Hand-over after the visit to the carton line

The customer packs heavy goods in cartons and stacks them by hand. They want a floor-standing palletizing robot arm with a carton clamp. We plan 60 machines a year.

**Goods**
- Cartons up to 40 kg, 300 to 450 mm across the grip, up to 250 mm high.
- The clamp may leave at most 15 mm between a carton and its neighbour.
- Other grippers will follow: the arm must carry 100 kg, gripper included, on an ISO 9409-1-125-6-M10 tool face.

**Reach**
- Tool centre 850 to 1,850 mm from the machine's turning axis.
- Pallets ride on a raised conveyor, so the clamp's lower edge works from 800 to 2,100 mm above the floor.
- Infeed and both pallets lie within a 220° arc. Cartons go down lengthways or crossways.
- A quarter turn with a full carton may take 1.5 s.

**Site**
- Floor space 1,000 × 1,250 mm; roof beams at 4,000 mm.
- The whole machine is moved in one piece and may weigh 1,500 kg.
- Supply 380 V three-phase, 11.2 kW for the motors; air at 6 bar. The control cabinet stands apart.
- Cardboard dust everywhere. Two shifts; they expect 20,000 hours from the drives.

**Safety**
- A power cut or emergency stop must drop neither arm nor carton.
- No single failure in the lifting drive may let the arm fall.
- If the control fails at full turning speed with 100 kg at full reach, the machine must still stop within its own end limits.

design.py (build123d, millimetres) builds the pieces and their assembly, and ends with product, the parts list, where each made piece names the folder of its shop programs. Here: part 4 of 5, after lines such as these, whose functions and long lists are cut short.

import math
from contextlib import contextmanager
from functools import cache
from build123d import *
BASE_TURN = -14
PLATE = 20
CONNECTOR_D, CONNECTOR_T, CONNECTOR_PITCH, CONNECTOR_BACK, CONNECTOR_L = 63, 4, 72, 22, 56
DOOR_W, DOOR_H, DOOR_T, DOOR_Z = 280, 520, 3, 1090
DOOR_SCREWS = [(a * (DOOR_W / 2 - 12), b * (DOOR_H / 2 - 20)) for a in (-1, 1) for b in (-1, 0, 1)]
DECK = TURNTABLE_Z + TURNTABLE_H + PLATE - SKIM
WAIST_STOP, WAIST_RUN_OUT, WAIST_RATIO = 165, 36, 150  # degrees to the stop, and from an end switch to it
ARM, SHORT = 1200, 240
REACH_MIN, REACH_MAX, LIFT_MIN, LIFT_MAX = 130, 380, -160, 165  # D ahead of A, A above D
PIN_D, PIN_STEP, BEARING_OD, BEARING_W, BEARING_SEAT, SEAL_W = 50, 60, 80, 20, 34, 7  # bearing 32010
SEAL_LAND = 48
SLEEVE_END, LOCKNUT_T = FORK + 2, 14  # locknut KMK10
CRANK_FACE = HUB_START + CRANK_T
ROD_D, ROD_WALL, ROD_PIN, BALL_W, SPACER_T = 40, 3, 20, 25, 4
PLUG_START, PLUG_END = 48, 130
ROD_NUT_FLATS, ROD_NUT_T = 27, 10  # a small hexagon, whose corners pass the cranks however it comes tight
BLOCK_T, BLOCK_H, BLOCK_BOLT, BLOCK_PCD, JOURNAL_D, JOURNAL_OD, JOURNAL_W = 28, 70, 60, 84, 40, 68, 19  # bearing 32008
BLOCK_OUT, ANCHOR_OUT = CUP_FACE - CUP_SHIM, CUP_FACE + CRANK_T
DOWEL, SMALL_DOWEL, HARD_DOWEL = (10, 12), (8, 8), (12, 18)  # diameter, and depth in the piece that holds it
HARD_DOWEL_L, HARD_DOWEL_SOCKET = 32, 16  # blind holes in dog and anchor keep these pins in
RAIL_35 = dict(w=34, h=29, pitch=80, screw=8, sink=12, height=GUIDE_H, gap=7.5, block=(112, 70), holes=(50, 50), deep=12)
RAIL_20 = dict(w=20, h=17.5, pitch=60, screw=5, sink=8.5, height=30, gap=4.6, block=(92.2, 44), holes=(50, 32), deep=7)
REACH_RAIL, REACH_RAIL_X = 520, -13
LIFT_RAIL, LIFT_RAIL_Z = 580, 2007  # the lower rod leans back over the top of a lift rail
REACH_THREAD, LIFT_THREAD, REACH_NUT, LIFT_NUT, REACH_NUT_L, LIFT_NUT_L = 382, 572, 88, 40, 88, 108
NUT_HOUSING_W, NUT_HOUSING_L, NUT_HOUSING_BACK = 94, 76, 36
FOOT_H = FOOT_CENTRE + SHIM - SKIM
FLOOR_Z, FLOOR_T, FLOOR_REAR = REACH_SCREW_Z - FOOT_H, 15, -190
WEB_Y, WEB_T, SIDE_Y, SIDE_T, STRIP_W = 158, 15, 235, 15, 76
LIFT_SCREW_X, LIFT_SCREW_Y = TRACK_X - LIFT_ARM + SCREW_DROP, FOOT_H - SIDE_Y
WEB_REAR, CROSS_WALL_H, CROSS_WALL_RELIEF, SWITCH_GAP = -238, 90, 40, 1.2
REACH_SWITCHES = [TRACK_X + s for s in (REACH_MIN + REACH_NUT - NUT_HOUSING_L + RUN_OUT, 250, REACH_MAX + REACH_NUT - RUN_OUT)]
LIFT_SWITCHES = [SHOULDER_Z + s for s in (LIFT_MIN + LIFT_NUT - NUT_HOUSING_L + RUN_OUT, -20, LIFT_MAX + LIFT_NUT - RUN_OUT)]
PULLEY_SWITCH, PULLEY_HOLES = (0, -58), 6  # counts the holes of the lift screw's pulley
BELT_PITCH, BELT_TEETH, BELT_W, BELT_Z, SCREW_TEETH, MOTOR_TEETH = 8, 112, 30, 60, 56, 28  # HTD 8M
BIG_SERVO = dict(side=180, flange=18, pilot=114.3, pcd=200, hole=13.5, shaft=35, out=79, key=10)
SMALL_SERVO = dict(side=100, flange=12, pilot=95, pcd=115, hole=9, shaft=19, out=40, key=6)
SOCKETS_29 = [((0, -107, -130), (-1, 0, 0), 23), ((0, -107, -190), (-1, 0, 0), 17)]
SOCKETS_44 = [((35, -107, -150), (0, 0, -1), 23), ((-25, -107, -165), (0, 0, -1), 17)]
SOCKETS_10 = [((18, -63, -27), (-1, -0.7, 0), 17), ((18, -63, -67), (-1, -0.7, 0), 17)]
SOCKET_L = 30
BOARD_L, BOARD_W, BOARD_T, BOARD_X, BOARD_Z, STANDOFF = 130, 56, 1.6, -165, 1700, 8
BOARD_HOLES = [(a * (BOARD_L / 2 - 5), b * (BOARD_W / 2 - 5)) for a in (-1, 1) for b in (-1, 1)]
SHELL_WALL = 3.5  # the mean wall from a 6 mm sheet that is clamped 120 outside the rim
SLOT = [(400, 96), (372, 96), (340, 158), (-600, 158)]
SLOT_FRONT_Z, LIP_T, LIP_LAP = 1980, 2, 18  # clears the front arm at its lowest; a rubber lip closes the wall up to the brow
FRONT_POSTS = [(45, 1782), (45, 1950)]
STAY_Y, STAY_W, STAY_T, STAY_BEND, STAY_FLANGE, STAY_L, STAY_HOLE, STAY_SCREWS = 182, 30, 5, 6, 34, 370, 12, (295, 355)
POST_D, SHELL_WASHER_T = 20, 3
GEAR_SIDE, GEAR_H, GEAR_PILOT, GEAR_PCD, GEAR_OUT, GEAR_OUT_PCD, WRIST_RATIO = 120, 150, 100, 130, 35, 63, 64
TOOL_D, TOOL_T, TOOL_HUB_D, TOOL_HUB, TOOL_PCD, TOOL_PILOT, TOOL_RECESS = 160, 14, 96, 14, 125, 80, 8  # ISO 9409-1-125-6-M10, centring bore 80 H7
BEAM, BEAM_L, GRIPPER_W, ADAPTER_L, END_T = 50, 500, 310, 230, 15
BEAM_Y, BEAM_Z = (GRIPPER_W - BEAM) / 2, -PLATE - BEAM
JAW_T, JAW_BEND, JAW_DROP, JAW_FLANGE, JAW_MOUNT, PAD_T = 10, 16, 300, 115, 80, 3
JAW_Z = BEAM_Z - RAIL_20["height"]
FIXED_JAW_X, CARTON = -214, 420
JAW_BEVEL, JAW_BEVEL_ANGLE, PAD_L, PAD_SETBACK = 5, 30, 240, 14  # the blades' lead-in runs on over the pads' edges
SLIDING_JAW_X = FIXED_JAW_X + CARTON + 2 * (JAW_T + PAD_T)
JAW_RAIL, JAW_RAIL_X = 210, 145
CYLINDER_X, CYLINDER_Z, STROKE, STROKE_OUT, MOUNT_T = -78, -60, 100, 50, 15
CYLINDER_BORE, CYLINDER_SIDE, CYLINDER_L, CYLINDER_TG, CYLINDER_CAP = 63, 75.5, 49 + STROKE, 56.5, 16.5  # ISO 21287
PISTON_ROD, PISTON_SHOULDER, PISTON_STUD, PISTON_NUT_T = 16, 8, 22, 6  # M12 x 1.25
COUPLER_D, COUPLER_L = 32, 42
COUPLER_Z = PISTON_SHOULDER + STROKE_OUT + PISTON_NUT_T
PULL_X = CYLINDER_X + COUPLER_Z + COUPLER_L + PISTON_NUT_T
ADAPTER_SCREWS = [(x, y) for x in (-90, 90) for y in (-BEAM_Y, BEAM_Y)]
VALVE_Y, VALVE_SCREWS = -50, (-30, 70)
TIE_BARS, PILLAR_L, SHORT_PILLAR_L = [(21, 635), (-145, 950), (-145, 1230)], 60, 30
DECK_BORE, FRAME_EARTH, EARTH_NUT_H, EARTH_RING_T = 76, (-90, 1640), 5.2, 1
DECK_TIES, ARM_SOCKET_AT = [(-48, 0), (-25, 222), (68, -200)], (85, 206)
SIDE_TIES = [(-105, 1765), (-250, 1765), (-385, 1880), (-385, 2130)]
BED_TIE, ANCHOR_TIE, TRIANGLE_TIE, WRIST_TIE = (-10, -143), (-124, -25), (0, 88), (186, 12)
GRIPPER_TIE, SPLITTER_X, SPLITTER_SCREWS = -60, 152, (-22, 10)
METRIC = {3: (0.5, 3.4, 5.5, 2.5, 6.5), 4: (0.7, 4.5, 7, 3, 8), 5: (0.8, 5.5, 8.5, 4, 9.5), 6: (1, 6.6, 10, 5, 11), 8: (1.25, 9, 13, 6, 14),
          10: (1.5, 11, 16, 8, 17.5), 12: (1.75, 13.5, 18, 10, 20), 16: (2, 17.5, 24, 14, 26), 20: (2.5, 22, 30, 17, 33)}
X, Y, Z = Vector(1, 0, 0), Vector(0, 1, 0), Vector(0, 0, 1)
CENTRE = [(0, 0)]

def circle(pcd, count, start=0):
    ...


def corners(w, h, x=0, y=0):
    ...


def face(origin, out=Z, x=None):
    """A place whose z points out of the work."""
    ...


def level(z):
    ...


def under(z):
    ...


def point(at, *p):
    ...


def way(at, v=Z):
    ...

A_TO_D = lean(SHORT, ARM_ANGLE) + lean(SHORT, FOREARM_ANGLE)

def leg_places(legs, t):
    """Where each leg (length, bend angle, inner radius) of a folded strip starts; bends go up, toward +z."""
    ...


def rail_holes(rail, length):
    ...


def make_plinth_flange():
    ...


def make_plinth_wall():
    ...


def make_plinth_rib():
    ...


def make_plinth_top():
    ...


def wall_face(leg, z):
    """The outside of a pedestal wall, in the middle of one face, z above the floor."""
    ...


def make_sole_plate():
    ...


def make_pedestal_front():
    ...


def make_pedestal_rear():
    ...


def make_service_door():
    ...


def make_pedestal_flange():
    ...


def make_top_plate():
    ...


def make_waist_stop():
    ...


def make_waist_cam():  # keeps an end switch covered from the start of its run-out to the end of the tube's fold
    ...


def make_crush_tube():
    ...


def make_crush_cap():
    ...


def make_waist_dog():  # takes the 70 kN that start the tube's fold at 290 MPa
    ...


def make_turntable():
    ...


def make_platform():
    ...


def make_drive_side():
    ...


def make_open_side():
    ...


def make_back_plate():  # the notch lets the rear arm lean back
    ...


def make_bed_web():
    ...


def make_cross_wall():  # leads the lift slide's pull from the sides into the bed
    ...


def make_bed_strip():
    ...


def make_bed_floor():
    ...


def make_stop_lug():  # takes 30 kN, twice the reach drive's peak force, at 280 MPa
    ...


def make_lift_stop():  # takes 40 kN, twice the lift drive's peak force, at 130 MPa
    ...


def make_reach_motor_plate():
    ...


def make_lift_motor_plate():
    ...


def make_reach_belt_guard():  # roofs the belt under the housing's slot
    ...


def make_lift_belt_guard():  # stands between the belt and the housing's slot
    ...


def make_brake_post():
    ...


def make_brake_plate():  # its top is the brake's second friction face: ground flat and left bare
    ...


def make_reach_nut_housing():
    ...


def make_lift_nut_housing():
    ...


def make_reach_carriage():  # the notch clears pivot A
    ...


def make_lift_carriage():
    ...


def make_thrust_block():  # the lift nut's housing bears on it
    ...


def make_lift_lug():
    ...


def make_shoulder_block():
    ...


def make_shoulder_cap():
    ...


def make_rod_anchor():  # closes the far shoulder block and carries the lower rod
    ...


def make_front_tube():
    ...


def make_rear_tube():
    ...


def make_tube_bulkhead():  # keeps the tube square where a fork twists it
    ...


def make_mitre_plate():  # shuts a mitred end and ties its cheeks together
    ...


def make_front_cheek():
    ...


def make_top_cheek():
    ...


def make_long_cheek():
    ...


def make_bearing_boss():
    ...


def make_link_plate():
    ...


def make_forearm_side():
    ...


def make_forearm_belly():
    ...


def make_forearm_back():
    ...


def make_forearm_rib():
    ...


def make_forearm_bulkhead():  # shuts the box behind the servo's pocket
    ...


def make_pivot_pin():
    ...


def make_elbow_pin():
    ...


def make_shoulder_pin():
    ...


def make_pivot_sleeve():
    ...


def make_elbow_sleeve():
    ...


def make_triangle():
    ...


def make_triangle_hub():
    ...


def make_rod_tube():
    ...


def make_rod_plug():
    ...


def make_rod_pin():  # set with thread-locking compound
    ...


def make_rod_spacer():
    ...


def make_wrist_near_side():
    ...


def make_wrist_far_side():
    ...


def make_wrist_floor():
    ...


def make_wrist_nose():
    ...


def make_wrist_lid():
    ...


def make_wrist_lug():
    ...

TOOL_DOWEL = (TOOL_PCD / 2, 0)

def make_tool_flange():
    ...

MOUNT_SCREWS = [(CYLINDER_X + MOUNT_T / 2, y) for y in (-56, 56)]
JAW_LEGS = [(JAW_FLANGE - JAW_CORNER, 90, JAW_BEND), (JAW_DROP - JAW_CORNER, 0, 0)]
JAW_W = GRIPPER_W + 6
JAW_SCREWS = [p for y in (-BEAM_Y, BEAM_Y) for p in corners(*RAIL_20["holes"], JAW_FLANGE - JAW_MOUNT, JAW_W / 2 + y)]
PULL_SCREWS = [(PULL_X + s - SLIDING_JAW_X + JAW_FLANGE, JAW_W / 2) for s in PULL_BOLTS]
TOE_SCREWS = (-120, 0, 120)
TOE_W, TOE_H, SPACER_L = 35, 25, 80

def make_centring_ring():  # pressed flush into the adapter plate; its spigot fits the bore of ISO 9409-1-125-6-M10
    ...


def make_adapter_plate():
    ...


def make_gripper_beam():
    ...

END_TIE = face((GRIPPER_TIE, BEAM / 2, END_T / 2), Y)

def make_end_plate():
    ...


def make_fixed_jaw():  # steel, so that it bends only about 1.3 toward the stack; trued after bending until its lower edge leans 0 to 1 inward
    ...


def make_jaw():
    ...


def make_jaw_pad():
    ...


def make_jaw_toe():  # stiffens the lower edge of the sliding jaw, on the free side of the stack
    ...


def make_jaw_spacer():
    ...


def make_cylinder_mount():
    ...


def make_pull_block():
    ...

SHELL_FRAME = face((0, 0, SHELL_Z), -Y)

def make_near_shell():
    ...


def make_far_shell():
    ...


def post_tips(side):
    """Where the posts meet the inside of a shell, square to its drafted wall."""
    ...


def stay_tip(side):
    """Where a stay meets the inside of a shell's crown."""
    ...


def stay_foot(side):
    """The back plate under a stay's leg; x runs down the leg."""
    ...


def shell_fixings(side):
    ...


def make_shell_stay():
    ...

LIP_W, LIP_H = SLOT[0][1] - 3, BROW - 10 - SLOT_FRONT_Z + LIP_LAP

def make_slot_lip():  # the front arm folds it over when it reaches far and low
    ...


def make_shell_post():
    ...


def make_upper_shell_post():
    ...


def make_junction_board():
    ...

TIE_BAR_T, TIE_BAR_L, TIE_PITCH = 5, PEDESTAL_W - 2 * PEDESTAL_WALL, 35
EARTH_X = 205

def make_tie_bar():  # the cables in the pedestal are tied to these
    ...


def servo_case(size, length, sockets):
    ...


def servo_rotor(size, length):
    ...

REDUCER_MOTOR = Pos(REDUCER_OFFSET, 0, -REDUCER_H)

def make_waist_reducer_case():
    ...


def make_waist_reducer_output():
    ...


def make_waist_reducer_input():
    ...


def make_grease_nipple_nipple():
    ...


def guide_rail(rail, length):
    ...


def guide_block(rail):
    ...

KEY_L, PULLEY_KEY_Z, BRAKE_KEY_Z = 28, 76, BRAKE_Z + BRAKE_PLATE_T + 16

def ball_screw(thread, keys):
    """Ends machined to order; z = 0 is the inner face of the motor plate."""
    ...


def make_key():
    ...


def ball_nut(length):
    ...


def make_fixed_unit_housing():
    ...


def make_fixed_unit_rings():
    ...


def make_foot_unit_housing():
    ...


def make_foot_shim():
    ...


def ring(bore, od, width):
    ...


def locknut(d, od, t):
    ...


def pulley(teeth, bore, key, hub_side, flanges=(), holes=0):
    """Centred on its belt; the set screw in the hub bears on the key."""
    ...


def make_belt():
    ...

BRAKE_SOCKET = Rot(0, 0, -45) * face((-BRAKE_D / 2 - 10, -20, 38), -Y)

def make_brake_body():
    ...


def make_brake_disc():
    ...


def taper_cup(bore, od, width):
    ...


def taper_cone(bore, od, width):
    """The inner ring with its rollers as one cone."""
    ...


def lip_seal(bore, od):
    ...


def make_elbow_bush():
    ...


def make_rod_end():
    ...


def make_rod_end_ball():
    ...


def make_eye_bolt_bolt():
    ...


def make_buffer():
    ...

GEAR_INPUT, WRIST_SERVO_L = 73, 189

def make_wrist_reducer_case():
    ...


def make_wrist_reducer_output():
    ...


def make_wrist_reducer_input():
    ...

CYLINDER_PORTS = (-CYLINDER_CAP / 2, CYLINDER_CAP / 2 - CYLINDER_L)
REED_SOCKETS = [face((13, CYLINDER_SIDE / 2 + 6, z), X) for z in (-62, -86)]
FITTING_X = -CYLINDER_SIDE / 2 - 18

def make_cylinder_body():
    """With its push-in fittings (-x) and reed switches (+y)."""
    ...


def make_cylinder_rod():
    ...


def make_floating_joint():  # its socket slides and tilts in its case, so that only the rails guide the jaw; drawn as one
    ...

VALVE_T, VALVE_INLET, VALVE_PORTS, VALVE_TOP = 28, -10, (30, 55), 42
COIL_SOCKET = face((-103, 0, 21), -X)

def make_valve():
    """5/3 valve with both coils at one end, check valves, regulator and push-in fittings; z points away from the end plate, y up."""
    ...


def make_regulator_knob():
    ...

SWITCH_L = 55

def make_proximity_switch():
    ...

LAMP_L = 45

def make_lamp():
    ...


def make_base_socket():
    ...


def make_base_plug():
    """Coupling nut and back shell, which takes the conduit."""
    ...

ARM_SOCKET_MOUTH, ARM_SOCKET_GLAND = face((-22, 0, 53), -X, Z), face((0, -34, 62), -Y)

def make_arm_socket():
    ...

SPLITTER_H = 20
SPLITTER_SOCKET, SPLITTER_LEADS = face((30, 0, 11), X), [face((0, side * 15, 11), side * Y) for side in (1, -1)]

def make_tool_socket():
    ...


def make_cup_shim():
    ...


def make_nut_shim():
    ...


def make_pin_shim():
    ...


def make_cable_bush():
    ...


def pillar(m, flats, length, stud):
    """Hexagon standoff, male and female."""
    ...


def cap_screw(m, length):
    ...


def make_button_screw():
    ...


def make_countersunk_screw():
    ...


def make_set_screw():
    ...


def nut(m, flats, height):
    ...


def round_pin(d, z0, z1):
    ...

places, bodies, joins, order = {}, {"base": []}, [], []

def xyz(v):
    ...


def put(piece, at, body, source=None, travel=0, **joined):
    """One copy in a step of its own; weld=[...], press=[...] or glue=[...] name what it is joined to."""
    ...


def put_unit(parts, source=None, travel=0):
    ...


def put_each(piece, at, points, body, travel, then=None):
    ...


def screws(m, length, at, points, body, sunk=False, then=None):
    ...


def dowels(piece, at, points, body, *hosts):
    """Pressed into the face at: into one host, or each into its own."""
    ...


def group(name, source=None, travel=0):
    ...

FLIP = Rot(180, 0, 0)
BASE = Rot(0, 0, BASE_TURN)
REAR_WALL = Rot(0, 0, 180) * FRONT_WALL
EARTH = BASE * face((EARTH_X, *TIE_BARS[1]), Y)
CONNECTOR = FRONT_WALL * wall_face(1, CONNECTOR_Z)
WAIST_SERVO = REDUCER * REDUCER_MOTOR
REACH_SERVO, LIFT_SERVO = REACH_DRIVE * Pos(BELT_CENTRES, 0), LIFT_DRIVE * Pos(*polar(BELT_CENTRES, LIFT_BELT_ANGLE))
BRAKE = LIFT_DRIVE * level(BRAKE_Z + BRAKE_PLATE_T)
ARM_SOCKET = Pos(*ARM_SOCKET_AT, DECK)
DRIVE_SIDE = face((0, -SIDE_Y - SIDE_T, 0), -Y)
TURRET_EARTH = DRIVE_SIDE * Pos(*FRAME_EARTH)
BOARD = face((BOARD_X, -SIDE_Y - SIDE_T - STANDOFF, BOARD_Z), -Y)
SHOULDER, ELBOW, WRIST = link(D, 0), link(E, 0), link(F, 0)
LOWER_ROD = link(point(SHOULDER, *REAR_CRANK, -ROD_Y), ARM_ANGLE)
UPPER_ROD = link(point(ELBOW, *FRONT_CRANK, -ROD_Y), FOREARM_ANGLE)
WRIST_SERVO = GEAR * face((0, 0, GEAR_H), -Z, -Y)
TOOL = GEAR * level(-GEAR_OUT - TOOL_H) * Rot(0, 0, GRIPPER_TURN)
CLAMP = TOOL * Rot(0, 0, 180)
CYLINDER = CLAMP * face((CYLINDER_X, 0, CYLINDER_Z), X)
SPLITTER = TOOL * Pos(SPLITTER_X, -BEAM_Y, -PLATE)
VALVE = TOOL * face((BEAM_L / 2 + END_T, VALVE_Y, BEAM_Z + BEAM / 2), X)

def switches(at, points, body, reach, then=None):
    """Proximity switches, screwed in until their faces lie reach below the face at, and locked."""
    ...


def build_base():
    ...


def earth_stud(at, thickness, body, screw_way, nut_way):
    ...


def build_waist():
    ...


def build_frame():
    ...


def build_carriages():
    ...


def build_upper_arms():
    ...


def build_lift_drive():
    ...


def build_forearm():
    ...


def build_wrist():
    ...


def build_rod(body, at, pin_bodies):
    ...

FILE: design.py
def build_gripper():
    """Built whole on the bench."""
    body = "gripper"
    adapter = put("Adapter plate", CLAMP, body)
    put("Centring ring", CLAMP, body, Z, 30, press=[adapter])
    with group("clamp cylinder", -Z, 20):
        put("Cylinder mount", CYLINDER, body)
        put_unit([("Cylinder body", CYLINDER, body), ("Cylinder rod", CYLINDER * level(STROKE_OUT), "jaw")], -way(CYLINDER), 120)
        screws(8, 20, CYLINDER * level(MOUNT_T), corners(CYLINDER_TG, CYLINDER_TG), body, sunk=True)
        for piece, z in (("Piston nut", COUPLER_Z - PISTON_NUT_T), ("Floating joint", COUPLER_Z), ("Piston nut", COUPLER_Z + COUPLER_L), ("Pull block", PULL_X - CYLINDER_X)):
            put_each(piece, CYLINDER * level(z), CENTRE, "jaw", 35)
    screws(8, 25, CLAMP, MOUNT_SCREWS, body, sunk=True)
    put_unit([("Gripper beam", CLAMP * Pos(0, y, BEAM_Z + BEAM / 2), body) for y in (-BEAM_Y, BEAM_Y)], -Z, 20)
    screws(8, 35, CLAMP, ADAPTER_SCREWS, body)
    for y in (-BEAM_Y, BEAM_Y):
        at = CLAMP * Pos(JAW_RAIL_X, y) * under(BEAM_Z)
        put("Jaw rail", at, body, -Z, 20)
        screws(5, 20, at * level(RAIL_20["h"] - RAIL_20["sink"]), [(s, 0) for s in rail_holes(RAIL_20, JAW_RAIL)], body)
        put("Jaw block", at * Pos(SLIDING_JAW_X - JAW_MOUNT - JAW_RAIL_X, 0) * Rot(0, 0, 180 * (y > 0)), "jaw", way(at, X), 160)
    for side in (TOOL, CLAMP):
        at = side * face((BEAM_L / 2, 0, BEAM_Z + BEAM / 2), X)
        put("End plate", at, body, way(at), 20)
        screws(8, 30, at * level(END_T), [(-BEAM_Y, 0), (BEAM_Y, 0)], body)
    put_unit([("Jaw spacer", CLAMP * Pos(FIXED_JAW_X + JAW_MOUNT, y, JAW_Z), body) for y in (-BEAM_Y, BEAM_Y)], -Z, 20)
    for owner, side, x, length in ((body, -1, FIXED_JAW_X, 50), ("jaw", 1, SLIDING_JAW_X, 16)):
        at = CLAMP * face((x - side * JAW_FLANGE, side * JAW_W / 2, JAW_Z), -Z, side * X)
        blade = at * leg_places(JAW_LEGS, JAW_T)[1] * Pos(JAW_LEGS[1][0], JAW_W / 2)
        jaw = put("Jaw" if owner == "jaw" else "Fixed jaw", at, owner, -Z, 20)
        screws(5, length, at * level(JAW_T), JAW_SCREWS, owner)
        if owner == "jaw":
            screws(8, 25, at * level(JAW_T), PULL_SCREWS, owner)
            toe = blade * Pos(-TOE_H / 2, 0) * FLIP
            put_each("Jaw toe", toe, CENTRE, owner, 20)
            screws(6, 45, toe * level(TOE_W), [(0, y) for y in TOE_SCREWS], owner)
        put("Jaw pad", blade * Pos(-PAD_SETBACK - PAD_L / 2, 0, JAW_T), owner, way(blade), 20, glue=[jaw])
    put_unit([("Valve", VALVE, body), ("Regulator knob", VALVE * face((135, 0, 28), X), body)], way(VALVE), 30)
    screws(5, 40, VALVE * level(VALVE_T), [(x, 0) for x in VALVE_SCREWS], body)
    put("Tool socket", SPLITTER, body, Z, 20)
    screws(5, 30, SPLITTER * level(SPLITTER_H), [(s, 0) for s in SPLITTER_SCREWS], body)


def fit_gripper():
    body = "gripper"
    with group("tool flange with dowel", -Z, 20):  # pressed on the bench, so that no force goes through the wrist's bearing
        flange = put("Tool flange", CLAMP, body)
        dowels("Dowel", CLAMP * under(0), [TOOL_DOWEL], body, flange)
    screws(8, 25, CLAMP * under(TOOL_RECESS), circle(GEAR_OUT_PCD, 6), body, sunk=True)
    with group("carton clamp", -Z, 30):
        build_gripper()
    screws(10, 20, CLAMP * under(-PLATE), circle(TOOL_PCD, 6, 30), body, sunk=True, then=[Z * -400])


def build_electrics():
    for x in REACH_SWITCHES:
        switches(under(FLOOR_Z - FLOOR_T), [(x, 0)], "turret", FLOOR_T + FOOT_H - NUT_HOUSING_BACK - SWITCH_GAP, [Z * -40, X * (50 - x), Y * -420])
    switches(DRIVE_SIDE, [(LIFT_SCREW_X, z) for z in LIFT_SWITCHES], "turret", SIDE_T + FOOT_H - NUT_HOUSING_W / 2 - SWITCH_GAP)
    put_each("Board standoff", BOARD * level(-STANDOFF), BOARD_HOLES, "turret", 10)
    put("Junction board", BOARD, "turret", -Y, 30)
    screws(3, 6, BOARD * level(BOARD_T), BOARD_HOLES, "turret")
    put("Cable bush", level(DECK - PLATE), "turret", [Z * 90, Y * -400], press=["Platform-1"])
    put_each("Tie pillar", level(DECK), DECK_TIES, "turret", 50, [Y * -600])
    put_each("Tie pillar", SHOULDER * Pos(*ANCHOR_TIE) * under(-ANCHOR_OUT), CENTRE, "reach carriage", 150)
    put_each("Tie pillar", ELBOW * Pos(*TRIANGLE_TIE) * under(-CRANK_FACE), CENTRE, "triangle", 15)
    put_each("Tie pillar", WRIST * Pos(*WRIST_TIE) * under(-CRANK_FACE), CENTRE, "wrist", 15)
    put_each("Tie pillar", places["End plate"][0] * END_TIE, CENTRE, "gripper", 15)
    put_each("Short tie pillar", DRIVE_SIDE, SIDE_TIES, "turret", 15)
    return put_each("Short tie pillar", Pos(*BED_TIE) * under(FLOOR_Z - FLOOR_T), CENTRE, "turret", 40, [Y * -300])[0]


def clamp_earth_rings():
    """A second nut on each stud, over the ring terminal; the pedestal's goes in by the door."""
    over = level(EARTH_NUT_H + EARTH_RING_T)
    put_each("Earth nut", EARTH * over, CENTRE, "base", 30, [way(BASE, X) * (80 - EARTH_X), way(BASE, Y) * 500])
    put_each("Earth nut", TURRET_EARTH * over, CENTRE, "turret", 200)


def build_housing():
    door = REAR_WALL * wall_face(1, DOOR_Z)
    put("Service door", door, "base", way(door), 20)
    screws(6, 12, door * level(DOOR_T), DOOR_SCREWS, "base")
    for piece, side, at in (("Far shell", 1, SHELL_FRAME * Rot(0, 180, 0)), ("Near shell", -1, SHELL_FRAME)):
        put("Shell stay", stay_tip(side) * FLIP * Pos(-STAY_HOLE, -STAY_W / 2), "turret", -X, 50)
        screws(6, 16, stay_foot(side) * level(STAY_T), [(s, 0) for s in STAY_SCREWS], "turret")
        with group(piece.lower() + " with lip", side * Y, 450):
            shell = put(piece, at, "turret")
            y, z = FRONT_POSTS[1]
            lip = post_tips(side)[1] * Pos(SLOT[0][1] / 2 - y, side * (SLOT_FRONT_Z - LIP_LAP + LIP_H / 2 - z)) * FLIP
            put("Slot lip", lip, "turret", [way(lip) * 10, side * Y * -120], glue=[shell])
        for tip in shell_fixings(side):
            put_each("Shell washer", tip * level(SHELL_WALL), CENTRE, "turret", 20)
            put_each("Shell screw", tip * level(SHELL_WALL + SHELL_WASHER_T), CENTRE, "turret", 20)


build_base()
EARTH_STUD = earth_stud(EARTH, TIE_BAR_T, "base", [way(BASE, X) * -EARTH_X, Z * 600], [Z * 600])
build_waist()
build_frame()
build_carriages()
build_lift_drive()
build_upper_arms()
build_forearm()
build_wrist()
build_rod("lower rod", LOWER_ROD, ("reach carriage", "triangle"))
build_rod("upper rod", UPPER_ROD, ("triangle", "wrist"))
fit_gripper()
TURRET_STUD = earth_stud(TURRET_EARTH, SIDE_T, "turret", [X * 450], [Y * -200])
LAST_TIE = build_electrics()
clamp_earth_rings()
build_housing()

# ---- Wiring. The cabinet stands apart; its conduit plugs into the base socket. The harness parts again at the arm socket on the platform and at the tool socket.
# 380 V three-phase, 25 A breaker, main contactor, four servo drives; each servo has a power and an encoder cable:
#   waist 11.9 A, reach 11.9 A, lift 16.5 A, wrist 3.5 A; the drives feed the encoders with 5 V, 0.2 A each.
#   Side by side in the conduit, the 90 C cables bear 17 A (2.5 mm2) and 22 A (4 mm2).
#   Each drive limits its cable's current and earths its servo; pedestal and turning frame have earth studs of their own, each ring between two nuts.
# 24 V 10 A supply, safe rail: a relay of each drive, behind a 4 A fuse, lifts its servo's brake (1 A, in the power cable); the lift's also lifts the screw brake (2.1 A).
#   The PLC's two outputs for the valve coils (0.13 A, 1 A fuse) hang on this rail too.
# 24 V 2 A supply, control rail: PLC outputs for the two lamps, and inputs for two reed switches; safety controller inputs for three waist switches
#   and, by way of the junction board (0.5 A fuse), six slide switches and the pulley switch.
#   The switches are normally closed, so a broken core, a pulled plug or a blown fuse reads as a limit; each end switch stays covered right up to its stop.
#   The axis's absolute encoder is the second channel: the controller trips when it and a switch disagree, and runs each axis onto its switches once a shift.
# The stop buttons and gate switches trip a two-channel safety controller: the drives brake at their peak torque, and 0.5 s later it drops the contactor and the safe rail.
#   With both coils dead the valve centres and its check valves lock the cylinder: the jaw neither opens nor shuts until it is bled by hand.
#   The controller also trips when an axis that has reached an end switch isn't slowing to rest within its run-out.
#   If the pulley switch's count leaves the lift encoder by two holes, the belt has failed, and it drops the screw brake at once.
TIED, TIED_THIN = 16, 10  # from the middle of a tie pillar to a bundle
ROD_TIE_PITCH = 160
SWITCH_CORES = (("1", "brown"), ("2", "white"), ("3", "blue"))  # normally closed, IEC 60947-5-2


def base(*p):
    return xyz(point(BASE, *p))


def end(on, by, at, **more):
    return {"on": on, "by": by, "at": xyz(at.position), "out": xyz(way(at)), **more}


def tie(on, at, along):
    return {"tie": on, "at": xyz(at), "along": xyz(along)}


def pillar_tie(piece, number, height, aside, along):
    return tie(f"{piece}-{number}", point(places[piece][number - 1], 0, 0, height) + aside, along)


def multipole(on, at, **more):
    return end(on, "heavy-duty", at, row=xyz(way(at, X)), amps=35, mm2=6, **more)


def servo_ends(axis, on, at, sockets):
    return {f"{axis} {use}": end(on, f"M{d} {pins}", at * face(root, out) * level(SOCKET_L), keyed="insert and shell size")
            for (use, pins), (root, out, d) in zip((("power", 6), ("encoder", 8)), sockets)}


def switch_end(number):
    return end(f"Proximity switch-{number}", "lead", places["Proximity switch"][number - 1] * level(SWITCH_L))


def servo_leads(axis, amps, mm2, d):
    power = [("U", "1", "brown", amps), ("V", "2", "black", amps), ("PE", "3", "green-yellow", 0), ("W", "6", "grey", amps), ("BRAKE", "4", "red 0.75 mm2", 1), ("BRAKE_RETURN", "5", "blue 0.75 mm2", 1)]
    encoder = [("5V", "1", "red", 0.2), ("0V", "2", "black", 0.2), ("BATTERY", "3", "orange", 0.01), ("BATTERY_RETURN", "4", "white", 0.01), ("DATA_P", "5", "blue", 0.02), ("DATA_N", "6", "violet", 0.02)]
    return {axis + " power": (f"4x{mm2} screened robot cable with brake pair", d, named(axis, power)), axis + " encoder": ("6x0.25 screened robot cable, twisted pairs", 6.1, named(axis, encoder))}


def named(owner, cores):
    return [(f"{owner} {net}".upper().replace(" ", "_"), *rest) for net, *rest in cores]


def switch_lead(name):
    return {name: ("3x0.25 robot cable", 4, named(name, [(net, pin, colour, 0.02) for net, (pin, colour) in zip(("24V", "OUT", "0V"), SWITCH_CORES)]))}


def numbered(nets):
    return [(net, str(pin), colour, amps) for pin, (net, colour, amps) in enumerate(nets, 1)]


# Each lead: kind, diameter, and cores as net, pin at the device, colour, amps.
BOARD_NETS = [("+24V", "brown", 0.3), ("0V", "blue", 0.3), *[(f"S{k}", colour, 0.01) for k, colour in enumerate(("white", "green", "yellow", "grey", "pink", "red", "black"), 1)]]
# M8 plugs: a reed switch lies between pins 1 and 4 (IEC 60947-5-2); the valve's coils lie on 4 and 2, their return on 3 (ISO 20401).
TOOL_LEADS = {**{f"reed {k}": ("2x0.25 robot cable", 3.6, named(f"reed {k}", [("24V", "1", "brown", 0.02), ("OUT", "4", "black", 0.02)])) for k in (1, 2)},
              "valve coils": ("3x0.25 robot cable", 4, [("JAW_OPEN", "4", "black", 0.13), ("JAW_SHUT", "2", "white", 0.13), ("JAW_0V", "3", "blue", 0.13)])}
TOOL_CORES = [core for _, _, cores in TOOL_LEADS.values() for core in cores]
TOOL_NETS = [(net, colour, amps) for (net, _, _, amps), colour in zip(TOOL_CORES, ("white", "brown", "green", "yellow", "grey", "pink", "blue"))]
ARM_LEADS = {"tool": ("7x0.25 robot cable", 6, numbered(TOOL_NETS)), **servo_leads("wrist", 3.5, 0.75, 8)}
LEADS = {**ARM_LEADS, **servo_leads("waist", 11.9, 2.5, 11), **servo_leads("reach", 11.9, 2.5, 11), **servo_leads("lift", 16.5, 4, 12.5),
         **switch_lead("waist switch 1"), **switch_lead("waist switch 2"), **switch_lead("waist switch 3"),
         **{name: (f"2x{mm2} robot cable", d, named(name, [("FEED", "1", "brown", amps), ("RETURN", "3", "blue", amps)]))
            for name, mm2, d, amps in (("lamp 1", 0.25, 3.6, 0.02), ("lamp 2", 0.25, 3.6, 0.02), ("screw brake", 0.5, 5, 2.1))},
         "board": ("9x0.25 robot cable", 6.6, numbered(BOARD_NETS))}
CONTACTS = {core[0]: str(k) for k, core in enumerate((core for _, _, cores in LEADS.values() for core in cores), 1)}  # a net has the same contact in every plug pair


def cable(name, start, plug=None):
    """A lead from a plug pair to its device, or to the next plug pair."""
    kind, d, cores = {**LEADS, **TOOL_LEADS}[name]
    return {"kind": kind, "d": d, "from": start, "to": plug or name, "cores": [[net, CONTACTS[net], CONTACTS[net] if plug else pin, colour, amps] for net, pin, colour, amps in cores]}


def sleeved(*via, cover="sleeve"):
    return {"via": list(via), "cover": cover}


def at_tool(*p):
    return xyz(point(TOOL, *p))


def valve_port(x):
    return end("Valve-1", "fitting", VALVE * face((x, VALVE_TOP, VALVE_T / 2), Y))


def along_rod(name, ties):
    return [item for k in range(1, ties + 1) for item in (ROD_TIE_PITCH + 1, f"{name} rod {k}")][1:]


ROD_TIES = {name: (at, range(first, ARM - PLUG_END, ROD_TIE_PITCH)) for name, at, first in (("lower", LOWER_ROD, 280), ("upper", UPPER_ROD, 250))}
HOSE = {"kind": "red PU hose 8x5", "d": 8}

conduit_harness = {
    "name": "Conduit", "after": LAST_TIE,
    "ends": {"cabinet": {"by": "open", "at": base(30, -490, 60), "out": xyz(Z)}, "base": multipole("Base socket-1", CONNECTOR * level(CONNECTOR_L), drawn="Base plug-1")},
    "runs": [sleeved("cabinet", 810, base(0, -535, 400), base(0, -535, 570), base(0, -455, 690), "base", cover="conduit 45")],
    "wires": [["PE", f"cabinet.{pin}", f"base.{pin}", "6 mm2 green-yellow"] for pin in ("PE", "PE2")],
    "cables": [*[cable(name, "cabinet", "base") for name in LEADS], {**HOSE, "from": "cabinet", "to": "base"}],
}

body_harness = {
    "name": "Robot", "after": LAST_TIE,
    "ends": {
        "base": end("Base socket-1", "lead", CONNECTOR * under(-CONNECTOR_BACK)),
        "arm": end("Arm socket-1", "lead", ARM_SOCKET * ARM_SOCKET_GLAND, fitted_in_place=True),
        **servo_ends("waist", "Servo case-1", WAIST_SERVO, SOCKETS_29), **servo_ends("reach", "Servo case-2", REACH_SERVO, SOCKETS_29),
        **servo_ends("lift", "Lift servo case-1", LIFT_SERVO, SOCKETS_44),
        **{f"waist switch {k}": switch_end(k) for k in (1, 2, 3)},
        **{f"lamp {k}": end(f"Lamp-{k}", "lead", at * under(-LAMP_L)) for k, at in enumerate(places["Lamp"], 1)},
        "board": {"board": "Junction board-1", "ref": "J8"},
        "screw brake": end("Brake body-1", "M12 4", BRAKE * BRAKE_SOCKET),
        "earth": end(EARTH_STUD, "ring M6", EARTH * face((0, 0, EARTH_NUT_H), Y), row=xyz(way(EARTH))),
        "frame earth": end(TURRET_STUD, "ring M6", TURRET_EARTH * face((0, 0, EARTH_NUT_H), X), row=xyz(way(TURRET_EARTH))),
    },
    "holds": {
        "foot": tie("Tie bar-1", base(0, 0, TIE_BARS[0][1]), Z),
        "riser": tie("Tie bar-2", base(3 * TIE_PITCH, TIE_BARS[1][0] + 10, TIE_BARS[1][1]), Z),
        **{name: tie("Tie bar-3", base(x, TIE_BARS[2][0] + 5, TIE_BARS[2][1]), Z) for name, x in (("right", 4 * TIE_PITCH), ("left", -2 * TIE_PITCH))},
        "neck": pillar_tie("Tie pillar", 1, 30, X * 25, Z),
        "lift foot": pillar_tie("Tie pillar", 3, 53, X * -17, Y),
        **{f"side {k}": pillar_tie("Short tie pillar", k, 22, aside * -TIED_THIN, along) for k, aside, along in ((1, Z, X), (2, Z, X), (3, X, Z), (4, X, Z))},
    },

    "runs": [
        sleeved("base", 585, base(-30, -140, 670), base(-110, -110, 560), base(-65, -55, 495), base(-10, -8, 550), "foot", 1025, [0, 0, 1250], [0, 0, 1540], "neck"),
        sleeved("base", 318, base(35, -150, 785), "riser"),
        ["base", 360, base(140, -140, 800), "earth"],
        ["riser", 295, "waist power"],
        ["riser", 265, "waist encoder"],
        ["riser", 287, "right", 205, "lamp 2"],
        ["riser", 350, "left", 150, "lamp 1"],
        ["neck", 320, [-35, -40, 1700], [-75, -150, 1680], "waist switch 1"],
        ["neck", 300, [-70, 0, 1690], [-190, 0, 1670], "waist switch 2"],
        ["neck", 335, [20, -40, 1700], [90, -140, 1670], "waist switch 3"],
        ["neck", 340, [40, 25, 1735], "reach power"],
        ["neck", 313, [15, 50, 1740], "reach encoder"],
        sleeved("neck", 283, [10, -80, 1680], "lift foot"),
        ["lift foot", 180, [10, -265, 1635], "frame earth"],
        ["lift foot", 510, [50, -280, 1730], "lift power"],
        ["lift foot", 505, [50, -290, 1730], "lift encoder"],
        ["lift foot", 310, [10, -300, 1655], [-80, -330, 1675], "board"],
        ["lift foot", 255, [15, -275, 1700], "side 1", 147, "side 2", 215, [-355, -272, 1790], "side 3", 252, "side 4", 405, [-370, -315, 2310], [-310, -325, 2420], "screw brake"],
        sleeved("neck", 270, [25, 30, 1690], [78, 105, 1660], "arm"),
    ],
    "wires": [["PE", "base.PE", "earth.1", "6 mm2 green-yellow"], ["PE", "base.PE2", "frame earth.1", "6 mm2 green-yellow flex"]],
    "cables": [*[cable(name, "base", "arm" if name in ARM_LEADS else None) for name in LEADS], {**HOSE, "from": "base", "to": "arm"}],
}

arm_harness = {
    "name": "Arm", "after": LAST_TIE,
    "ends": {
        "arm": multipole("Arm socket-1", ARM_SOCKET * ARM_SOCKET_MOUTH),
        **servo_ends("wrist", "Wrist servo case-1", WRIST_SERVO, SOCKETS_10),
        "tool": end("Tool socket-1", "M12 8", SPLITTER * SPLITTER_SOCKET),
        "air": valve_port(VALVE_INLET),
    },
    "holds": {
        "arm foot": pillar_tie("Tie pillar", 2, 53, Y * -TIED, X),
        "anchor": pillar_tie("Tie pillar", 4, 35, X * -TIED, Z),
        "elbow": pillar_tie("Tie pillar", 5, 53, Z * TIED, X),
        "wrist": pillar_tie("Tie pillar", 6, 53, X * 14, Z),
        **{f"{name} rod {k}": tie(f"Rod tube-{number}", point(at, s, 25, -14), way(at, X)) for number, (name, (at, spots)) in enumerate(ROD_TIES.items(), 1) for k, s in enumerate(spots, 1)},
        "valve": pillar_tie("Tie pillar", 7, 53, way(TOOL, X) * 15, Z),
    },
    "runs": [
        sleeved("arm", 28, "arm foot", 530, [-150, 206, 1655], [-230, 204, 1790], "anchor", 430, [-165, 175, 2130],
                *along_rod("lower", 5), 455, [560, 170, 3050], "elbow", 468, [890, 180, 3035], *along_rod("upper", 5)),
        ["upper rod 5", 450, [1340, 150, 2130], [1425, 140, 2000], "wrist power"],
        ["upper rod 5", 440, [1360, 115, 2160], [1440, 105, 2050], "wrist encoder"],
        sleeved("upper rod 5", ROD_TIE_PITCH + 1, "upper rod 6", 245, [1340, 170, 1930], "wrist"),
        sleeved("wrist", 725, [1350, 230, 1770], [1420, 200, 1790], [1500, 0, 1800], "valve", cover="red spiral"),
        ["valve", 37, "air"],
        ["valve", 130, at_tool(270, -100, -8), "tool"],
    ],
    "cables": [*[cable(name, "arm") for name in ARM_LEADS], {**HOSE, "from": "arm", "to": "air"}],
}


def tool_harness(name, outlet, ends, runs):
    """Leads that are moulded into the tool socket."""
    return {"name": name, "after": LAST_TIE, "ends": {"splitter": end("Tool socket-1", "lead", SPLITTER * SPLITTER_LEADS[outlet]), **ends}, "runs": runs,
            "cables": [cable(lead, "splitter") for lead in ends]}


def switch_harness(name, channels, holds, runs):
    """Switches plugged into the junction board; channels: the switch on each."""
    return {"name": name, "after": LAST_TIE, "holds": holds, "runs": runs,
            "ends": {**{f"switch {k}": switch_end(number) for k, number in channels.items()}, **{f"J{k}": {"board": "Junction board-1", "ref": f"J{k}", "keyed": "numbered sleeve"} for k in channels}},
            "cables": [{"kind": "3x0.25 cable", "d": 4, "from": f"J{k}", "to": f"switch {k}",
                        "cores": [[net, str(n), pin, colour, 0.02] for n, (net, (pin, colour)) in enumerate(zip(("SW24V", f"S{k}", "0V"), SWITCH_CORES), 1)]} for k in channels]}


def cylinder_hose(name, k, length, *via):
    return {"name": name, "after": LAST_TIE, "ends": {"valve": valve_port(VALVE_PORTS[k]), "cylinder": end("Cylinder body-1", "fitting", CYLINDER * face((FITTING_X, 0, CYLINDER_PORTS[k]), -X))},
            "runs": [["valve", length, *[at_tool(*p) for p in via], "cylinder"]], "cables": [{**HOSE, "from": "valve", "to": "cylinder"}]}


harnesses = [
    conduit_harness,
    body_harness,
    arm_harness,
    tool_harness("Reed leads", 0, {f"reed {k}": end("Cylinder body-1", "M8 3", CYLINDER * at, keyed="numbered sleeve") for k, at in enumerate(REED_SOCKETS, 1)},
                 [["splitter", 76, "reed 1"], ["splitter", 76, "reed 2"]]),
    tool_harness("Valve lead", 1, {"valve coils": end("Valve-1", "M8 4", VALVE * COIL_SOCKET)}, [["splitter", 190, at_tool(190, -185, -20), at_tool(260, -205, -40), "valve coils"]]),
    switch_harness("Reach switches", {1: 5, 2: 6, 3: 7}, {"bed": pillar_tie("Short tie pillar", 5, 24, X * 12, Y), "side": pillar_tie("Short tie pillar", 1, 22, Z * 12, X)}, [
        ["switch 1", 205, [-60, -55, 1743], "bed", 195, [-20, -245, 1778], "side", 120, [-135, -305, 1750], "J1"],
        ["switch 2", 175, [-20, -40, 1746], "bed"],
        ["switch 3", 238, [90, -55, 1743], "bed"],
        ["side", 124, [-146, -305, 1750], "J2"],
        ["side", 131, [-156, -305, 1750], "J3"]]),
    switch_harness("Lift switches", {4: 8, 5: 9, 6: 10, 7: 4}, {f"side {k}": pillar_tie("Short tie pillar", k, 22, aside * 12, along) for k, aside, along in ((2, Z, X), (3, X, Z), (4, X, Z))}, [
        ["switch 6", 125, [-350, -315, 2180], "side 4", 252, "side 3", 195, [-350, -272, 1800], "side 2", 150, [-172, -305, 1750], "J4"],
        ["switch 5", 160, [-345, -315, 1965], "side 3"],
        ["switch 4", 160, [-310, -320, 1815], "side 2"],
        ["switch 7", 330, [-250, -205, 2215], [-248, -250, 2198], [-320, -268, 2210], "side 4"],
        ["side 2", 140, [-185, -305, 1750], "J5"],
        ["side 2", 129, [-197, -305, 1750], "J6"],
        ["side 2", 120, [-210, -305, 1750], "J7"]]),
    cylinder_hose("Closing hose", 0, 330, (250, -8, 35), (195, 40, 0), (155, 82, -42), (118, 90, -58)),
    cylinder_hose("Opening hose", 1, 220, (268, 35, 35), (242, 82, 5), (233, 86, -38)),
]


def copies(piece, shape):
    return [at * shape for at in places[piece]]


if __name__ == "__main__":
    assembly = Compound(children=[
        *copies("Plinth flange", make_plinth_flange()),  # Plinth flange
        *copies("Plinth rib", make_plinth_rib()),  # Plinth rib
        *copies("Plinth wall", make_plinth_wall()),  # Plinth wall
        *copies("Plinth top", make_plinth_top()),  # Plinth top
        *copies("Stud", round_pin(20, -90, 0)),  # Stud
        *copies("Sole plate", make_sole_plate()),  # Sole plate
        *copies("Pedestal front", make_pedestal_front()),  # Pedestal front
        *copies("Tie bar", make_tie_bar()),  # Tie bar
        *copies("Pedestal rear", make_pedestal_rear()),  # Pedestal rear
        *copies("Pedestal flange", make_pedestal_flange()),  # Pedestal flange
        *copies("Washer M20", ring(21, 37, 3)),  # Washer M20
        *copies("Nut M20", nut(20, 30, 18)),  # Nut M20
        *copies("Lamp", make_lamp()),  # Lamp
        *copies("Lamp nut", nut(22, 27, 6)),  # Lamp nut
        *copies("Base socket", make_base_socket()),  # Base socket
        *copies("Base plug", make_base_plug()),  # Base plug
        *copies("Earth nut", nut(6, 10, 5.2)),  # Earth nut
        *copies("Waist reducer case", make_waist_reducer_case()),  # Waist reducer case
        *copies("Waist reducer output", make_waist_reducer_output()),  # Waist reducer output
        *copies("Waist reducer input", make_waist_reducer_input()),  # Waist reducer input
        *copies("Servo case", servo_case(BIG_SERVO, 280, SOCKETS_29)),  # Servo case
        *copies("Servo rotor", servo_rotor(BIG_SERVO, 280)),  # Servo rotor
        *copies("Top plate", make_top_plate()),  # Top plate
        *copies("Proximity switch", make_proximity_switch()),  # Proximity switch
        *copies("Switch nut", nut(12, 18, 6)),  # Switch nut
        *copies("Waist stop", make_waist_stop()),  # Waist stop
        *copies("Crush tube", make_crush_tube()),  # Crush tube
        *copies("Crush cap", make_crush_cap()),  # Crush cap
        *copies("Waist cam", make_waist_cam()),  # Waist cam
        *copies("Cam screw", make_countersunk_screw()),  # Cam screw
        *copies("Waist dog", make_waist_dog()),  # Waist dog
        *copies("Turntable", make_turntable()),  # Turntable
        *copies("Platform", make_platform()),  # Platform
        *copies("Bed web", make_bed_web()),  # Bed web
        *copies("Bed floor", make_bed_floor()),  # Bed floor
        *copies("Bed strip", make_bed_strip()),  # Bed strip
        *copies("Cross wall", make_cross_wall()),  # Cross wall
        *copies("Drive side", make_drive_side()),  # Drive side
        *copies("Open side", make_open_side()),  # Open side
        *copies("Back plate", make_back_plate()),  # Back plate
        *copies("Stop lug", make_stop_lug()),  # Stop lug
        *copies("Lift stop", make_lift_stop()),  # Lift stop
        *copies("Small dowel", round_pin(SMALL_DOWEL[0], 0, 20)),  # Small dowel
        *copies("Shell post", make_shell_post()),  # Shell post
        *copies("Upper shell post", make_upper_shell_post()),  # Upper shell post
        *copies("Shell stay", make_shell_stay()),  # Shell stay
        *copies("Lift rail", guide_rail(RAIL_35, LIFT_RAIL)),  # Lift rail
        *copies("Guide block", guide_block(RAIL_35)),  # Guide block
        *copies("Reach rail", guide_rail(RAIL_35, REACH_RAIL)),  # Reach rail
        *copies("Buffer", make_buffer()),  # Buffer
        *copies("Lift carriage", make_lift_carriage()),  # Lift carriage
        *copies("Thrust block", make_thrust_block()),  # Thrust block
        *copies("Lift lug", make_lift_lug()),  # Lift lug
        *copies("Bearing boss", make_bearing_boss()),  # Bearing boss
        *copies("Pivot bearing cup", taper_cup(PIN_D, BEARING_OD, BEARING_W)),  # Pivot bearing cup
        *copies("Pivot bearing cone", taper_cone(PIN_D, BEARING_OD, BEARING_W)),  # Pivot bearing cone
        *copies("Pivot seal", lip_seal(PIN_STEP, BEARING_OD)),  # Pivot seal
        *copies("Foot shim", make_foot_shim()),  # Foot shim
        *copies("Foot unit housing", make_foot_unit_housing()),  # Foot unit housing
        *copies("Foot unit ring", ring(30, 62, 16)),  # Foot unit ring
        *copies("Reach motor plate", make_reach_motor_plate()),  # Reach motor plate
        *copies("Fixed unit housing", make_fixed_unit_housing()),  # Fixed unit housing
        *copies("Fixed unit rings", make_fixed_unit_rings()),  # Fixed unit rings
        *copies("Reach ball screw", ball_screw(REACH_THREAD, [PULLEY_KEY_Z])),  # Reach ball screw
        *copies("Reach ball nut", ball_nut(REACH_NUT_L)),  # Reach ball nut
        *copies("Reach nut housing", make_reach_nut_housing()),  # Reach nut housing
        *copies("Screw locknut", locknut(30, 45, 9)),  # Screw locknut
        *copies("Key", make_key()),  # Key
        *copies("Washer M12", ring(13, 24, 2.5)),  # Washer M12
        *copies("Nut M12", nut(12, 18, 10.8)),  # Nut M12
        *copies("Screw pulley", pulley(SCREW_TEETH, 25, 8, 1, holes=PULLEY_HOLES)),  # Screw pulley
        *copies("Set screw", make_set_screw()),  # Set screw
        *copies("Motor pulley", pulley(MOTOR_TEETH, BIG_SERVO["shaft"], BIG_SERVO["key"], -1, (-1, 1))),  # Motor pulley
        *copies("Belt", make_belt()),  # Belt
        *copies("Reach belt guard", make_reach_belt_guard()),  # Reach belt guard
        *copies("Reach carriage", make_reach_carriage()),  # Reach carriage
        *copies("Dowel", round_pin(10, 0, 24)),  # Dowel
        *copies("Hard dowel", round_pin(HARD_DOWEL[0] + 0.015, 0, HARD_DOWEL_L)),  # Hard dowel
        *copies("Lift motor plate", make_lift_motor_plate()),  # Lift motor plate
        *copies("Lift ball screw", ball_screw(LIFT_THREAD, [PULLEY_KEY_Z, BRAKE_KEY_Z])),  # Lift ball screw
        *copies("Lift ball nut", ball_nut(LIFT_NUT_L)),  # Lift ball nut
        *copies("Lift nut housing", make_lift_nut_housing()),  # Lift nut housing
        *copies("Lift servo case", servo_case(BIG_SERVO, 305, SOCKETS_44)),  # Lift servo case
        *copies("Lift servo rotor", servo_rotor(BIG_SERVO, 305)),  # Lift servo rotor
        *copies("Lift belt guard", make_lift_belt_guard()),  # Lift belt guard
        *copies("Brake post", make_brake_post()),  # Brake post
        *copies("Brake plate", make_brake_plate()),  # Brake plate
        *copies("Brake body", make_brake_body()),  # Brake body
        *copies("Brake disc", make_brake_disc()),  # Brake disc
        *copies("Eye bolt", make_eye_bolt_bolt()),  # Eye bolt
        *copies("Front tube", make_front_tube()),  # Front tube
        *copies("Tube bulkhead", make_tube_bulkhead()),  # Tube bulkhead
        *copies("Mitre plate", make_mitre_plate()),  # Mitre plate
        *copies("Front cheek", make_front_cheek()),  # Front cheek
        *copies("Link plate", make_link_plate()),  # Link plate
        *copies("Shoulder pin", make_shoulder_pin()),  # Shoulder pin
        *copies("Pivot sleeve", make_pivot_sleeve()),  # Pivot sleeve
        *copies("Pivot locknut", locknut(PIN_D, 70, LOCKNUT_T)),  # Pivot locknut
        *copies("Shoulder block", make_shoulder_block()),  # Shoulder block
        *copies("Shoulder seal", lip_seal(SEAL_LAND, JOURNAL_OD)),  # Shoulder seal
        *copies("Shoulder bearing cup", taper_cup(JOURNAL_D, JOURNAL_OD, JOURNAL_W)),  # Shoulder bearing cup
        *copies("Shoulder bearing cone", taper_cone(JOURNAL_D, JOURNAL_OD, JOURNAL_W)),  # Shoulder bearing cone
        *copies("Shoulder cap", make_shoulder_cap()),  # Shoulder cap
        *copies("Cup shim", make_cup_shim()),  # Cup shim
        *copies("Nut shim", make_nut_shim()),  # Nut shim
        *copies("Pin shim", make_pin_shim()),  # Pin shim
        *copies("Grease nipple", make_grease_nipple_nipple()),  # Grease nipple
        *copies("Rear tube", make_rear_tube()),  # Rear tube
        *copies("Long cheek", make_long_cheek()),  # Long cheek
        *copies("Top cheek", make_top_cheek()),  # Top cheek
        *copies("Pivot pin", make_pivot_pin()),  # Pivot pin
        *copies("Forearm side", make_forearm_side()),  # Forearm side
        *copies("Forearm rib", make_forearm_rib()),  # Forearm rib
        *copies("Forearm bulkhead", make_forearm_bulkhead()),  # Forearm bulkhead
        *copies("Forearm belly", make_forearm_belly()),  # Forearm belly
        *copies("Forearm back", make_forearm_back()),  # Forearm back
        *copies("Elbow pin", make_elbow_pin()),  # Elbow pin
        *copies("Triangle", make_triangle()),  # Triangle
        *copies("Triangle hub", make_triangle_hub()),  # Triangle hub
        *copies("Elbow bush", make_elbow_bush()),  # Elbow bush
        *copies("Elbow sleeve", make_elbow_sleeve()),  # Elbow sleeve
        *copies("Wrist floor", make_wrist_floor()),  # Wrist floor
        *copies("Wrist reducer case", make_wrist_reducer_case()),  # Wrist reducer case
        *copies("Wrist reducer output", make_wrist_reducer_output()),  # Wrist reducer output
        *copies("Wrist reducer input", make_wrist_reducer_input()),  # Wrist reducer input
        *copies("Wrist near side", make_wrist_near_side()),  # Wrist near side
        *copies("Wrist far side", make_wrist_far_side()),  # Wrist far side
        *copies("Wrist nose", make_wrist_nose()),  # Wrist nose
        *copies("Wrist lid", make_wrist_lid()),  # Wrist lid
        *copies("Wrist lug", make_wrist_lug()),  # Wrist lug
        *copies("Wrist servo case", servo_case(SMALL_SERVO, WRIST_SERVO_L, SOCKETS_10)),  # Wrist servo case
        *copies("Wrist servo rotor", servo_rotor(SMALL_SERVO, WRIST_SERVO_L)),  # Wrist servo rotor
        *copies("Rod spacer", make_rod_spacer()),  # Rod spacer
        *copies("Rod tube", make_rod_tube()),  # Rod tube
        *copies("Rod plug", make_rod_plug()),  # Rod plug
        *copies("Rod end", make_rod_end()),  # Rod end
        *copies("Rod end ball", make_rod_end_ball()),  # Rod end ball
        *copies("Rod nut", nut(ROD_PIN, ROD_NUT_FLATS, ROD_NUT_T)),  # Rod nut
        *copies("Rod anchor", make_rod_anchor()),  # Rod anchor
        *copies("Rod pin", make_rod_pin()),  # Rod pin
        *copies("Tool flange", make_tool_flange()),  # Tool flange
        *copies("Adapter plate", make_adapter_plate()),  # Adapter plate
        *copies("Centring ring", make_centring_ring()),  # Centring ring
        *copies("Cylinder mount", make_cylinder_mount()),  # Cylinder mount
        *copies("Gripper beam", make_gripper_beam()),  # Gripper beam
        *copies("Jaw rail", guide_rail(RAIL_20, JAW_RAIL)),  # Jaw rail
        *copies("Jaw block", guide_block(RAIL_20)),  # Jaw block
        *copies("Cylinder body", make_cylinder_body()),  # Cylinder body
        *copies("Cylinder rod", make_cylinder_rod()),  # Cylinder rod
        *copies("Piston nut", nut(12, 18, PISTON_NUT_T)),  # Piston nut
        *copies("Floating joint", make_floating_joint()),  # Floating joint
        *copies("Pull block", make_pull_block()),  # Pull block
        *copies("End plate", make_end_plate()),  # End plate
        *copies("Jaw spacer", make_jaw_spacer()),  # Jaw spacer
        *copies("Fixed jaw", make_fixed_jaw()),  # Fixed jaw
        *copies("Jaw", make_jaw()),  # Jaw
        *copies("Jaw toe", make_jaw_toe()),  # Jaw toe
        *copies("Jaw pad", make_jaw_pad()),  # Jaw pad
        *copies("Valve", make_valve()),  # Valve
        *copies("Regulator knob", make_regulator_knob()),  # Regulator knob
        *copies("Tool socket", make_tool_socket()),  # Tool socket
        *copies("Arm socket", make_arm_socket()),  # Arm socket
        *copies("Board standoff", pillar(3, 5.5, STANDOFF, 6)),  # Board standoff
        *copies("Junction board", make_junction_board()),  # Junction board
        *copies("Cable bush", make_cable_bush()),  # Cable bush
        *copies("Tie pillar", pillar(8, 13, PILLAR_L, 12)),  # Tie pillar
        *copies("Short tie pillar", pillar(8, 13, SHORT_PILLAR_L, 12)),  # Short tie pillar
        *copies("Service door", make_service_door()),  # Service door
        *copies("Far shell", make_far_shell()),  # Far shell
        *copies("Slot lip", make_slot_lip()),  # Slot lip
        *copies("Shell washer", ring(6.4, 17, SHELL_WASHER_T)),  # Shell washer
        *copies("Shell screw", make_button_screw()),  # Shell screw
        *copies("Near shell", make_near_shell()),  # Near shell
        *copies("Screw M6x20", cap_screw(6, 20)),  # Screw M6x20
        *copies("Screw M12x35", cap_screw(12, 35)),  # Screw M12x35
        *copies("Screw M16x40", cap_screw(16, 40)),  # Screw M16x40
        *copies("Screw M16x60", cap_screw(16, 60)),  # Screw M16x60
        *copies("Screw M16x50", cap_screw(16, 50)),  # Screw M16x50
        *copies("Screw M8x30", cap_screw(8, 30)),  # Screw M8x30
        *copies("Screw M8x25", cap_screw(8, 25)),  # Screw M8x25
        *copies("Screw M12x80", cap_screw(12, 80)),  # Screw M12x80
        *copies("Screw M10x40", cap_screw(10, 40)),  # Screw M10x40
        *copies("Screw M12x55", cap_screw(12, 55)),  # Screw M12x55
        *copies("Screw M8x35", cap_screw(8, 35)),  # Screw M8x35
        *copies("Screw M6x12", cap_screw(6, 12)),  # Screw M6x12
        *copies("Screw M8x100", cap_screw(8, 100)),  # Screw M8x100
        *copies("Screw M8x110", cap_screw(8, 110)),  # Screw M8x110
        *copies("Screw M8x75", cap_screw(8, 75)),  # Screw M8x75
        *copies("Screw M12x50", cap_screw(12, 50)),  # Screw M12x50
        *copies("Screw M5x20", cap_screw(5, 20)),  # Screw M5x20
        *copies("Screw M10x20", cap_screw(10, 20)),  # Screw M10x20
        *copies("Screw M5x50", cap_screw(5, 50)),  # Screw M5x50
        *copies("Screw M6x45", cap_screw(6, 45)),  # Screw M6x45
        *copies("Screw M5x16", cap_screw(5, 16)),  # Screw M5x16
        *copies("Screw M5x40", cap_screw(5, 40)),  # Screw M5x40
        *copies("Screw M6x30", cap_screw(6, 30)),  # Screw M6x30
        *copies("Screw M3x6", cap_screw(3, 6)),  # Screw M3x6
        *copies("Screw M12x30", cap_screw(12, 30)),  # Screw M12x30
        *copies("Screw M8x40", cap_screw(8, 40)),  # Screw M8x40
        *copies("Screw M8x20", cap_screw(8, 20)),  # Screw M8x20
        *copies("Screw M6x16", cap_screw(6, 16)),  # Screw M6x16
        *copies("Screw M5x30", cap_screw(5, 30)),  # Screw M5x30
    ])

    def made(material, finish, *names):
        return {name: {"folder": name.lower().replace(" ", "_"), "material": material, "finish": finish} for name in names}

    def unit(name, grams, finish="steel", material="steel", *threads):
        return {"bought": name, "material": material, "finish": finish, "grams": grams, **({"threads": sum(threads, [])} if threads else {})}

    def thread(at, points, d, depth, pitch=None, male=False):
        return [{"male": male, "d": d, "pitch": pitch or METRIC[d][0], "from": xyz(point(at, *p, 0)), "to": xyz(point(at, *p, -depth))} for p in points]

    def hinge(name, on, moves, at, axis=Y, **more):
        return {"name": name, "type": "hinge", "on": on, "moves": moves, "at": xyz(at), "axis": xyz(axis), **more}

    def slide(name, on, moves, at, axis, span):
        return {"name": name, "type": "slide", "on": on, "moves": moves, "at": xyz(at), "axis": xyz(axis), "range": span}

    S235, S355, C45, ALLOY, ALUMINIUM = "mild steel S235", "structural steel S355", "steel C45", "alloy steel 42CrMo4", "aluminium 6061-T6"
    ORANGE, BLUE, WHITE, DARK, BLACK = "#f0592c paint", "#1c3594 paint", "#dcdcda paint", "#2e2c32 paint", "blackened steel"
    SERVO_29 = "AC servo motor 180 frame, 2.9 kW, 18.6 N m at 1500 rpm, 3000 rpm at most, 380 V, with brake and 17-bit absolute encoder"
    SERVO_44 = "AC servo motor 180 frame, 4.4 kW, 28.4 N m at 1500 rpm, 3000 rpm at most, 380 V, with brake and 17-bit absolute encoder"
    SERVO_10 = "AC servo motor 100 frame, 1 kW, 3.2 N m, 3000 rpm, 380 V, with brake and 17-bit absolute encoder"
    WAIST_REDUCER = "hollow cycloidal reducer, size 320, ratio 150, 3136 N m, 7840 N m to start and stop, main bearing for 20 kN m and 29 kN, offset input, sealed and greased"
    WRIST_REDUCER = "planetary reducer 120, ratio 64, 200 N m, flange on a sealed crossed roller bearing"
    GUIDE_35, GUIDE_20 = "profile rail and carriage 35, standard, 49.5 kN", "profile rail and carriage 20, long, 21.2 kN"
    FIXED_UNIT, FOOT_UNIT = "flanged thrust bearing unit 30 x 100 x 38, double row, 60 degrees, 59 kN dynamic, 108 kN static, sealed, with spacer", "foot support bearing unit BF30, bore 30, deep groove"
    BRAKE_UNIT, ROD_END = "spring-applied brake 60 N m, 24 V 50 W, bore 25", "rod end bearing M20 x 1.5, male, bore 20"
    AIR_CYLINDER = "ISO 21287 compact air cylinder 63 x 100, rod end M12 x 1.25, with push-in fittings and two reed switches"
    VALVE_UNIT = "pneumatic solenoid valve 5/3, G1/4, two coils 24 V DC 3 W, with pilot-operated check valves, hand bleed, regulator and push-in fittings"
    BALL_SCREWS = {"Reach": f"ball screw and nut 40 x 20, thread {REACH_THREAD} long, 38 kN, with wipers and grease nipple",
                   "Lift": f"ball screw and nut 40 x 20, two starts, thread {LIFT_THREAD} long, 76 kN, with wipers and grease nipple"}
    WAIST_RANGE = [BASE_TURN - WAIST_STOP, BASE_TURN + WAIST_STOP]
    REACH_RANGE = [round(s - A_TO_D.X, 3) for s in (REACH_MIN, REACH_MAX)]
    LIFT_RANGE = [round(s + A_TO_D.Z, 3) for s in (LIFT_MIN, LIFT_MAX)]
    JAW_RANGE = [-STROKE_OUT, STROKE - STROKE_OUT]

    pieces = {
        **made(S235, WHITE, "Plinth flange", "Plinth wall", "Plinth rib", "Plinth top"),
        **made(S235, BLUE, "Sole plate", "Pedestal front", "Pedestal rear", "Pedestal flange", "Tie bar", "Service door", "Top plate"),
        **made(S235, DARK, "Turntable", "Platform", "Drive side", "Open side", "Back plate", "Bed web", "Cross wall", "Bed strip", "Bed floor", "Shell post", "Upper shell post",
               "Shell stay", "Brake plate", "Crush tube", "Waist cam", "Rod tube", "Rod plug"),
        **made(S355, DARK, "Waist stop", "Stop lug", "Lift stop", "Reach motor plate", "Lift motor plate", "Reach belt guard", "Lift belt guard"),
        **made(S355, BLACK, "Reach carriage", "Shoulder cap", "Rod anchor"),
        **made(C45, BLACK, "Centring ring", "Reach nut housing", "Lift nut housing", "Shoulder block", "Brake post", "Crush cap", "Rod spacer"),
        **made(S355, ORANGE, "Lift carriage", "Thrust block", "Lift lug", "Front tube", "Rear tube", "Front cheek", "Top cheek", "Long cheek", "Bearing boss", "Link plate",
               "Tube bulkhead", "Mitre plate", "Forearm side", "Forearm belly", "Forearm back", "Forearm rib", "Forearm bulkhead"),
        **made(S355, "#8d97a8 paint", "Triangle", "Triangle hub"),
        **made(ALLOY, ORANGE, "Pivot pin", "Elbow pin"),
        **made(ALLOY, BLACK, "Shoulder pin", "Pivot sleeve", "Elbow sleeve", "Rod pin", "Waist dog"),
        **made(S235, ORANGE, "Wrist near side", "Wrist far side", "Wrist floor", "Wrist nose", "Wrist lid", "Wrist lug"),
        **made(C45, "zinc steel", "Tool flange"),
        **made(ALUMINIUM, "anodised aluminium", "Adapter plate", "Gripper beam", "End plate"),
        **made(ALUMINIUM, "black anodised aluminium", "Jaw toe", "Jaw spacer", "Cylinder mount", "Pull block"),
        **made("aluminium 5052-H32", "dark grey anodised aluminium", "Jaw"),
        **made(S235, "zinc steel", "Fixed jaw"),
        **made("rubber NBR", "black rubber", "Jaw pad"),
        **made("rubber NBR", "#e4e6dc plastic", "Slot lip"),
        **made("ABS", "#e4e6dc plastic", "Near shell", "Far shell"),
        **made("FR4", "green plastic", "Junction board"),
        "Servo case": unit(SERVO_29, 14500, "black paint"),
        "Servo rotor": unit(SERVO_29, 5000),
        "Lift servo case": unit(SERVO_44, 17000, "black paint"),
        "Lift servo rotor": unit(SERVO_44, 6500),
        "Wrist servo case": unit(SERVO_10, 4700, "black paint"),
        "Wrist servo rotor": unit(SERVO_10, 1400),
        "Waist reducer case": unit(WAIST_REDUCER, 54000, DARK, "cast iron", thread(REDUCER_MOTOR * under(0), circle(BIG_SERVO["pcd"], 4, 45), 12, 22)),
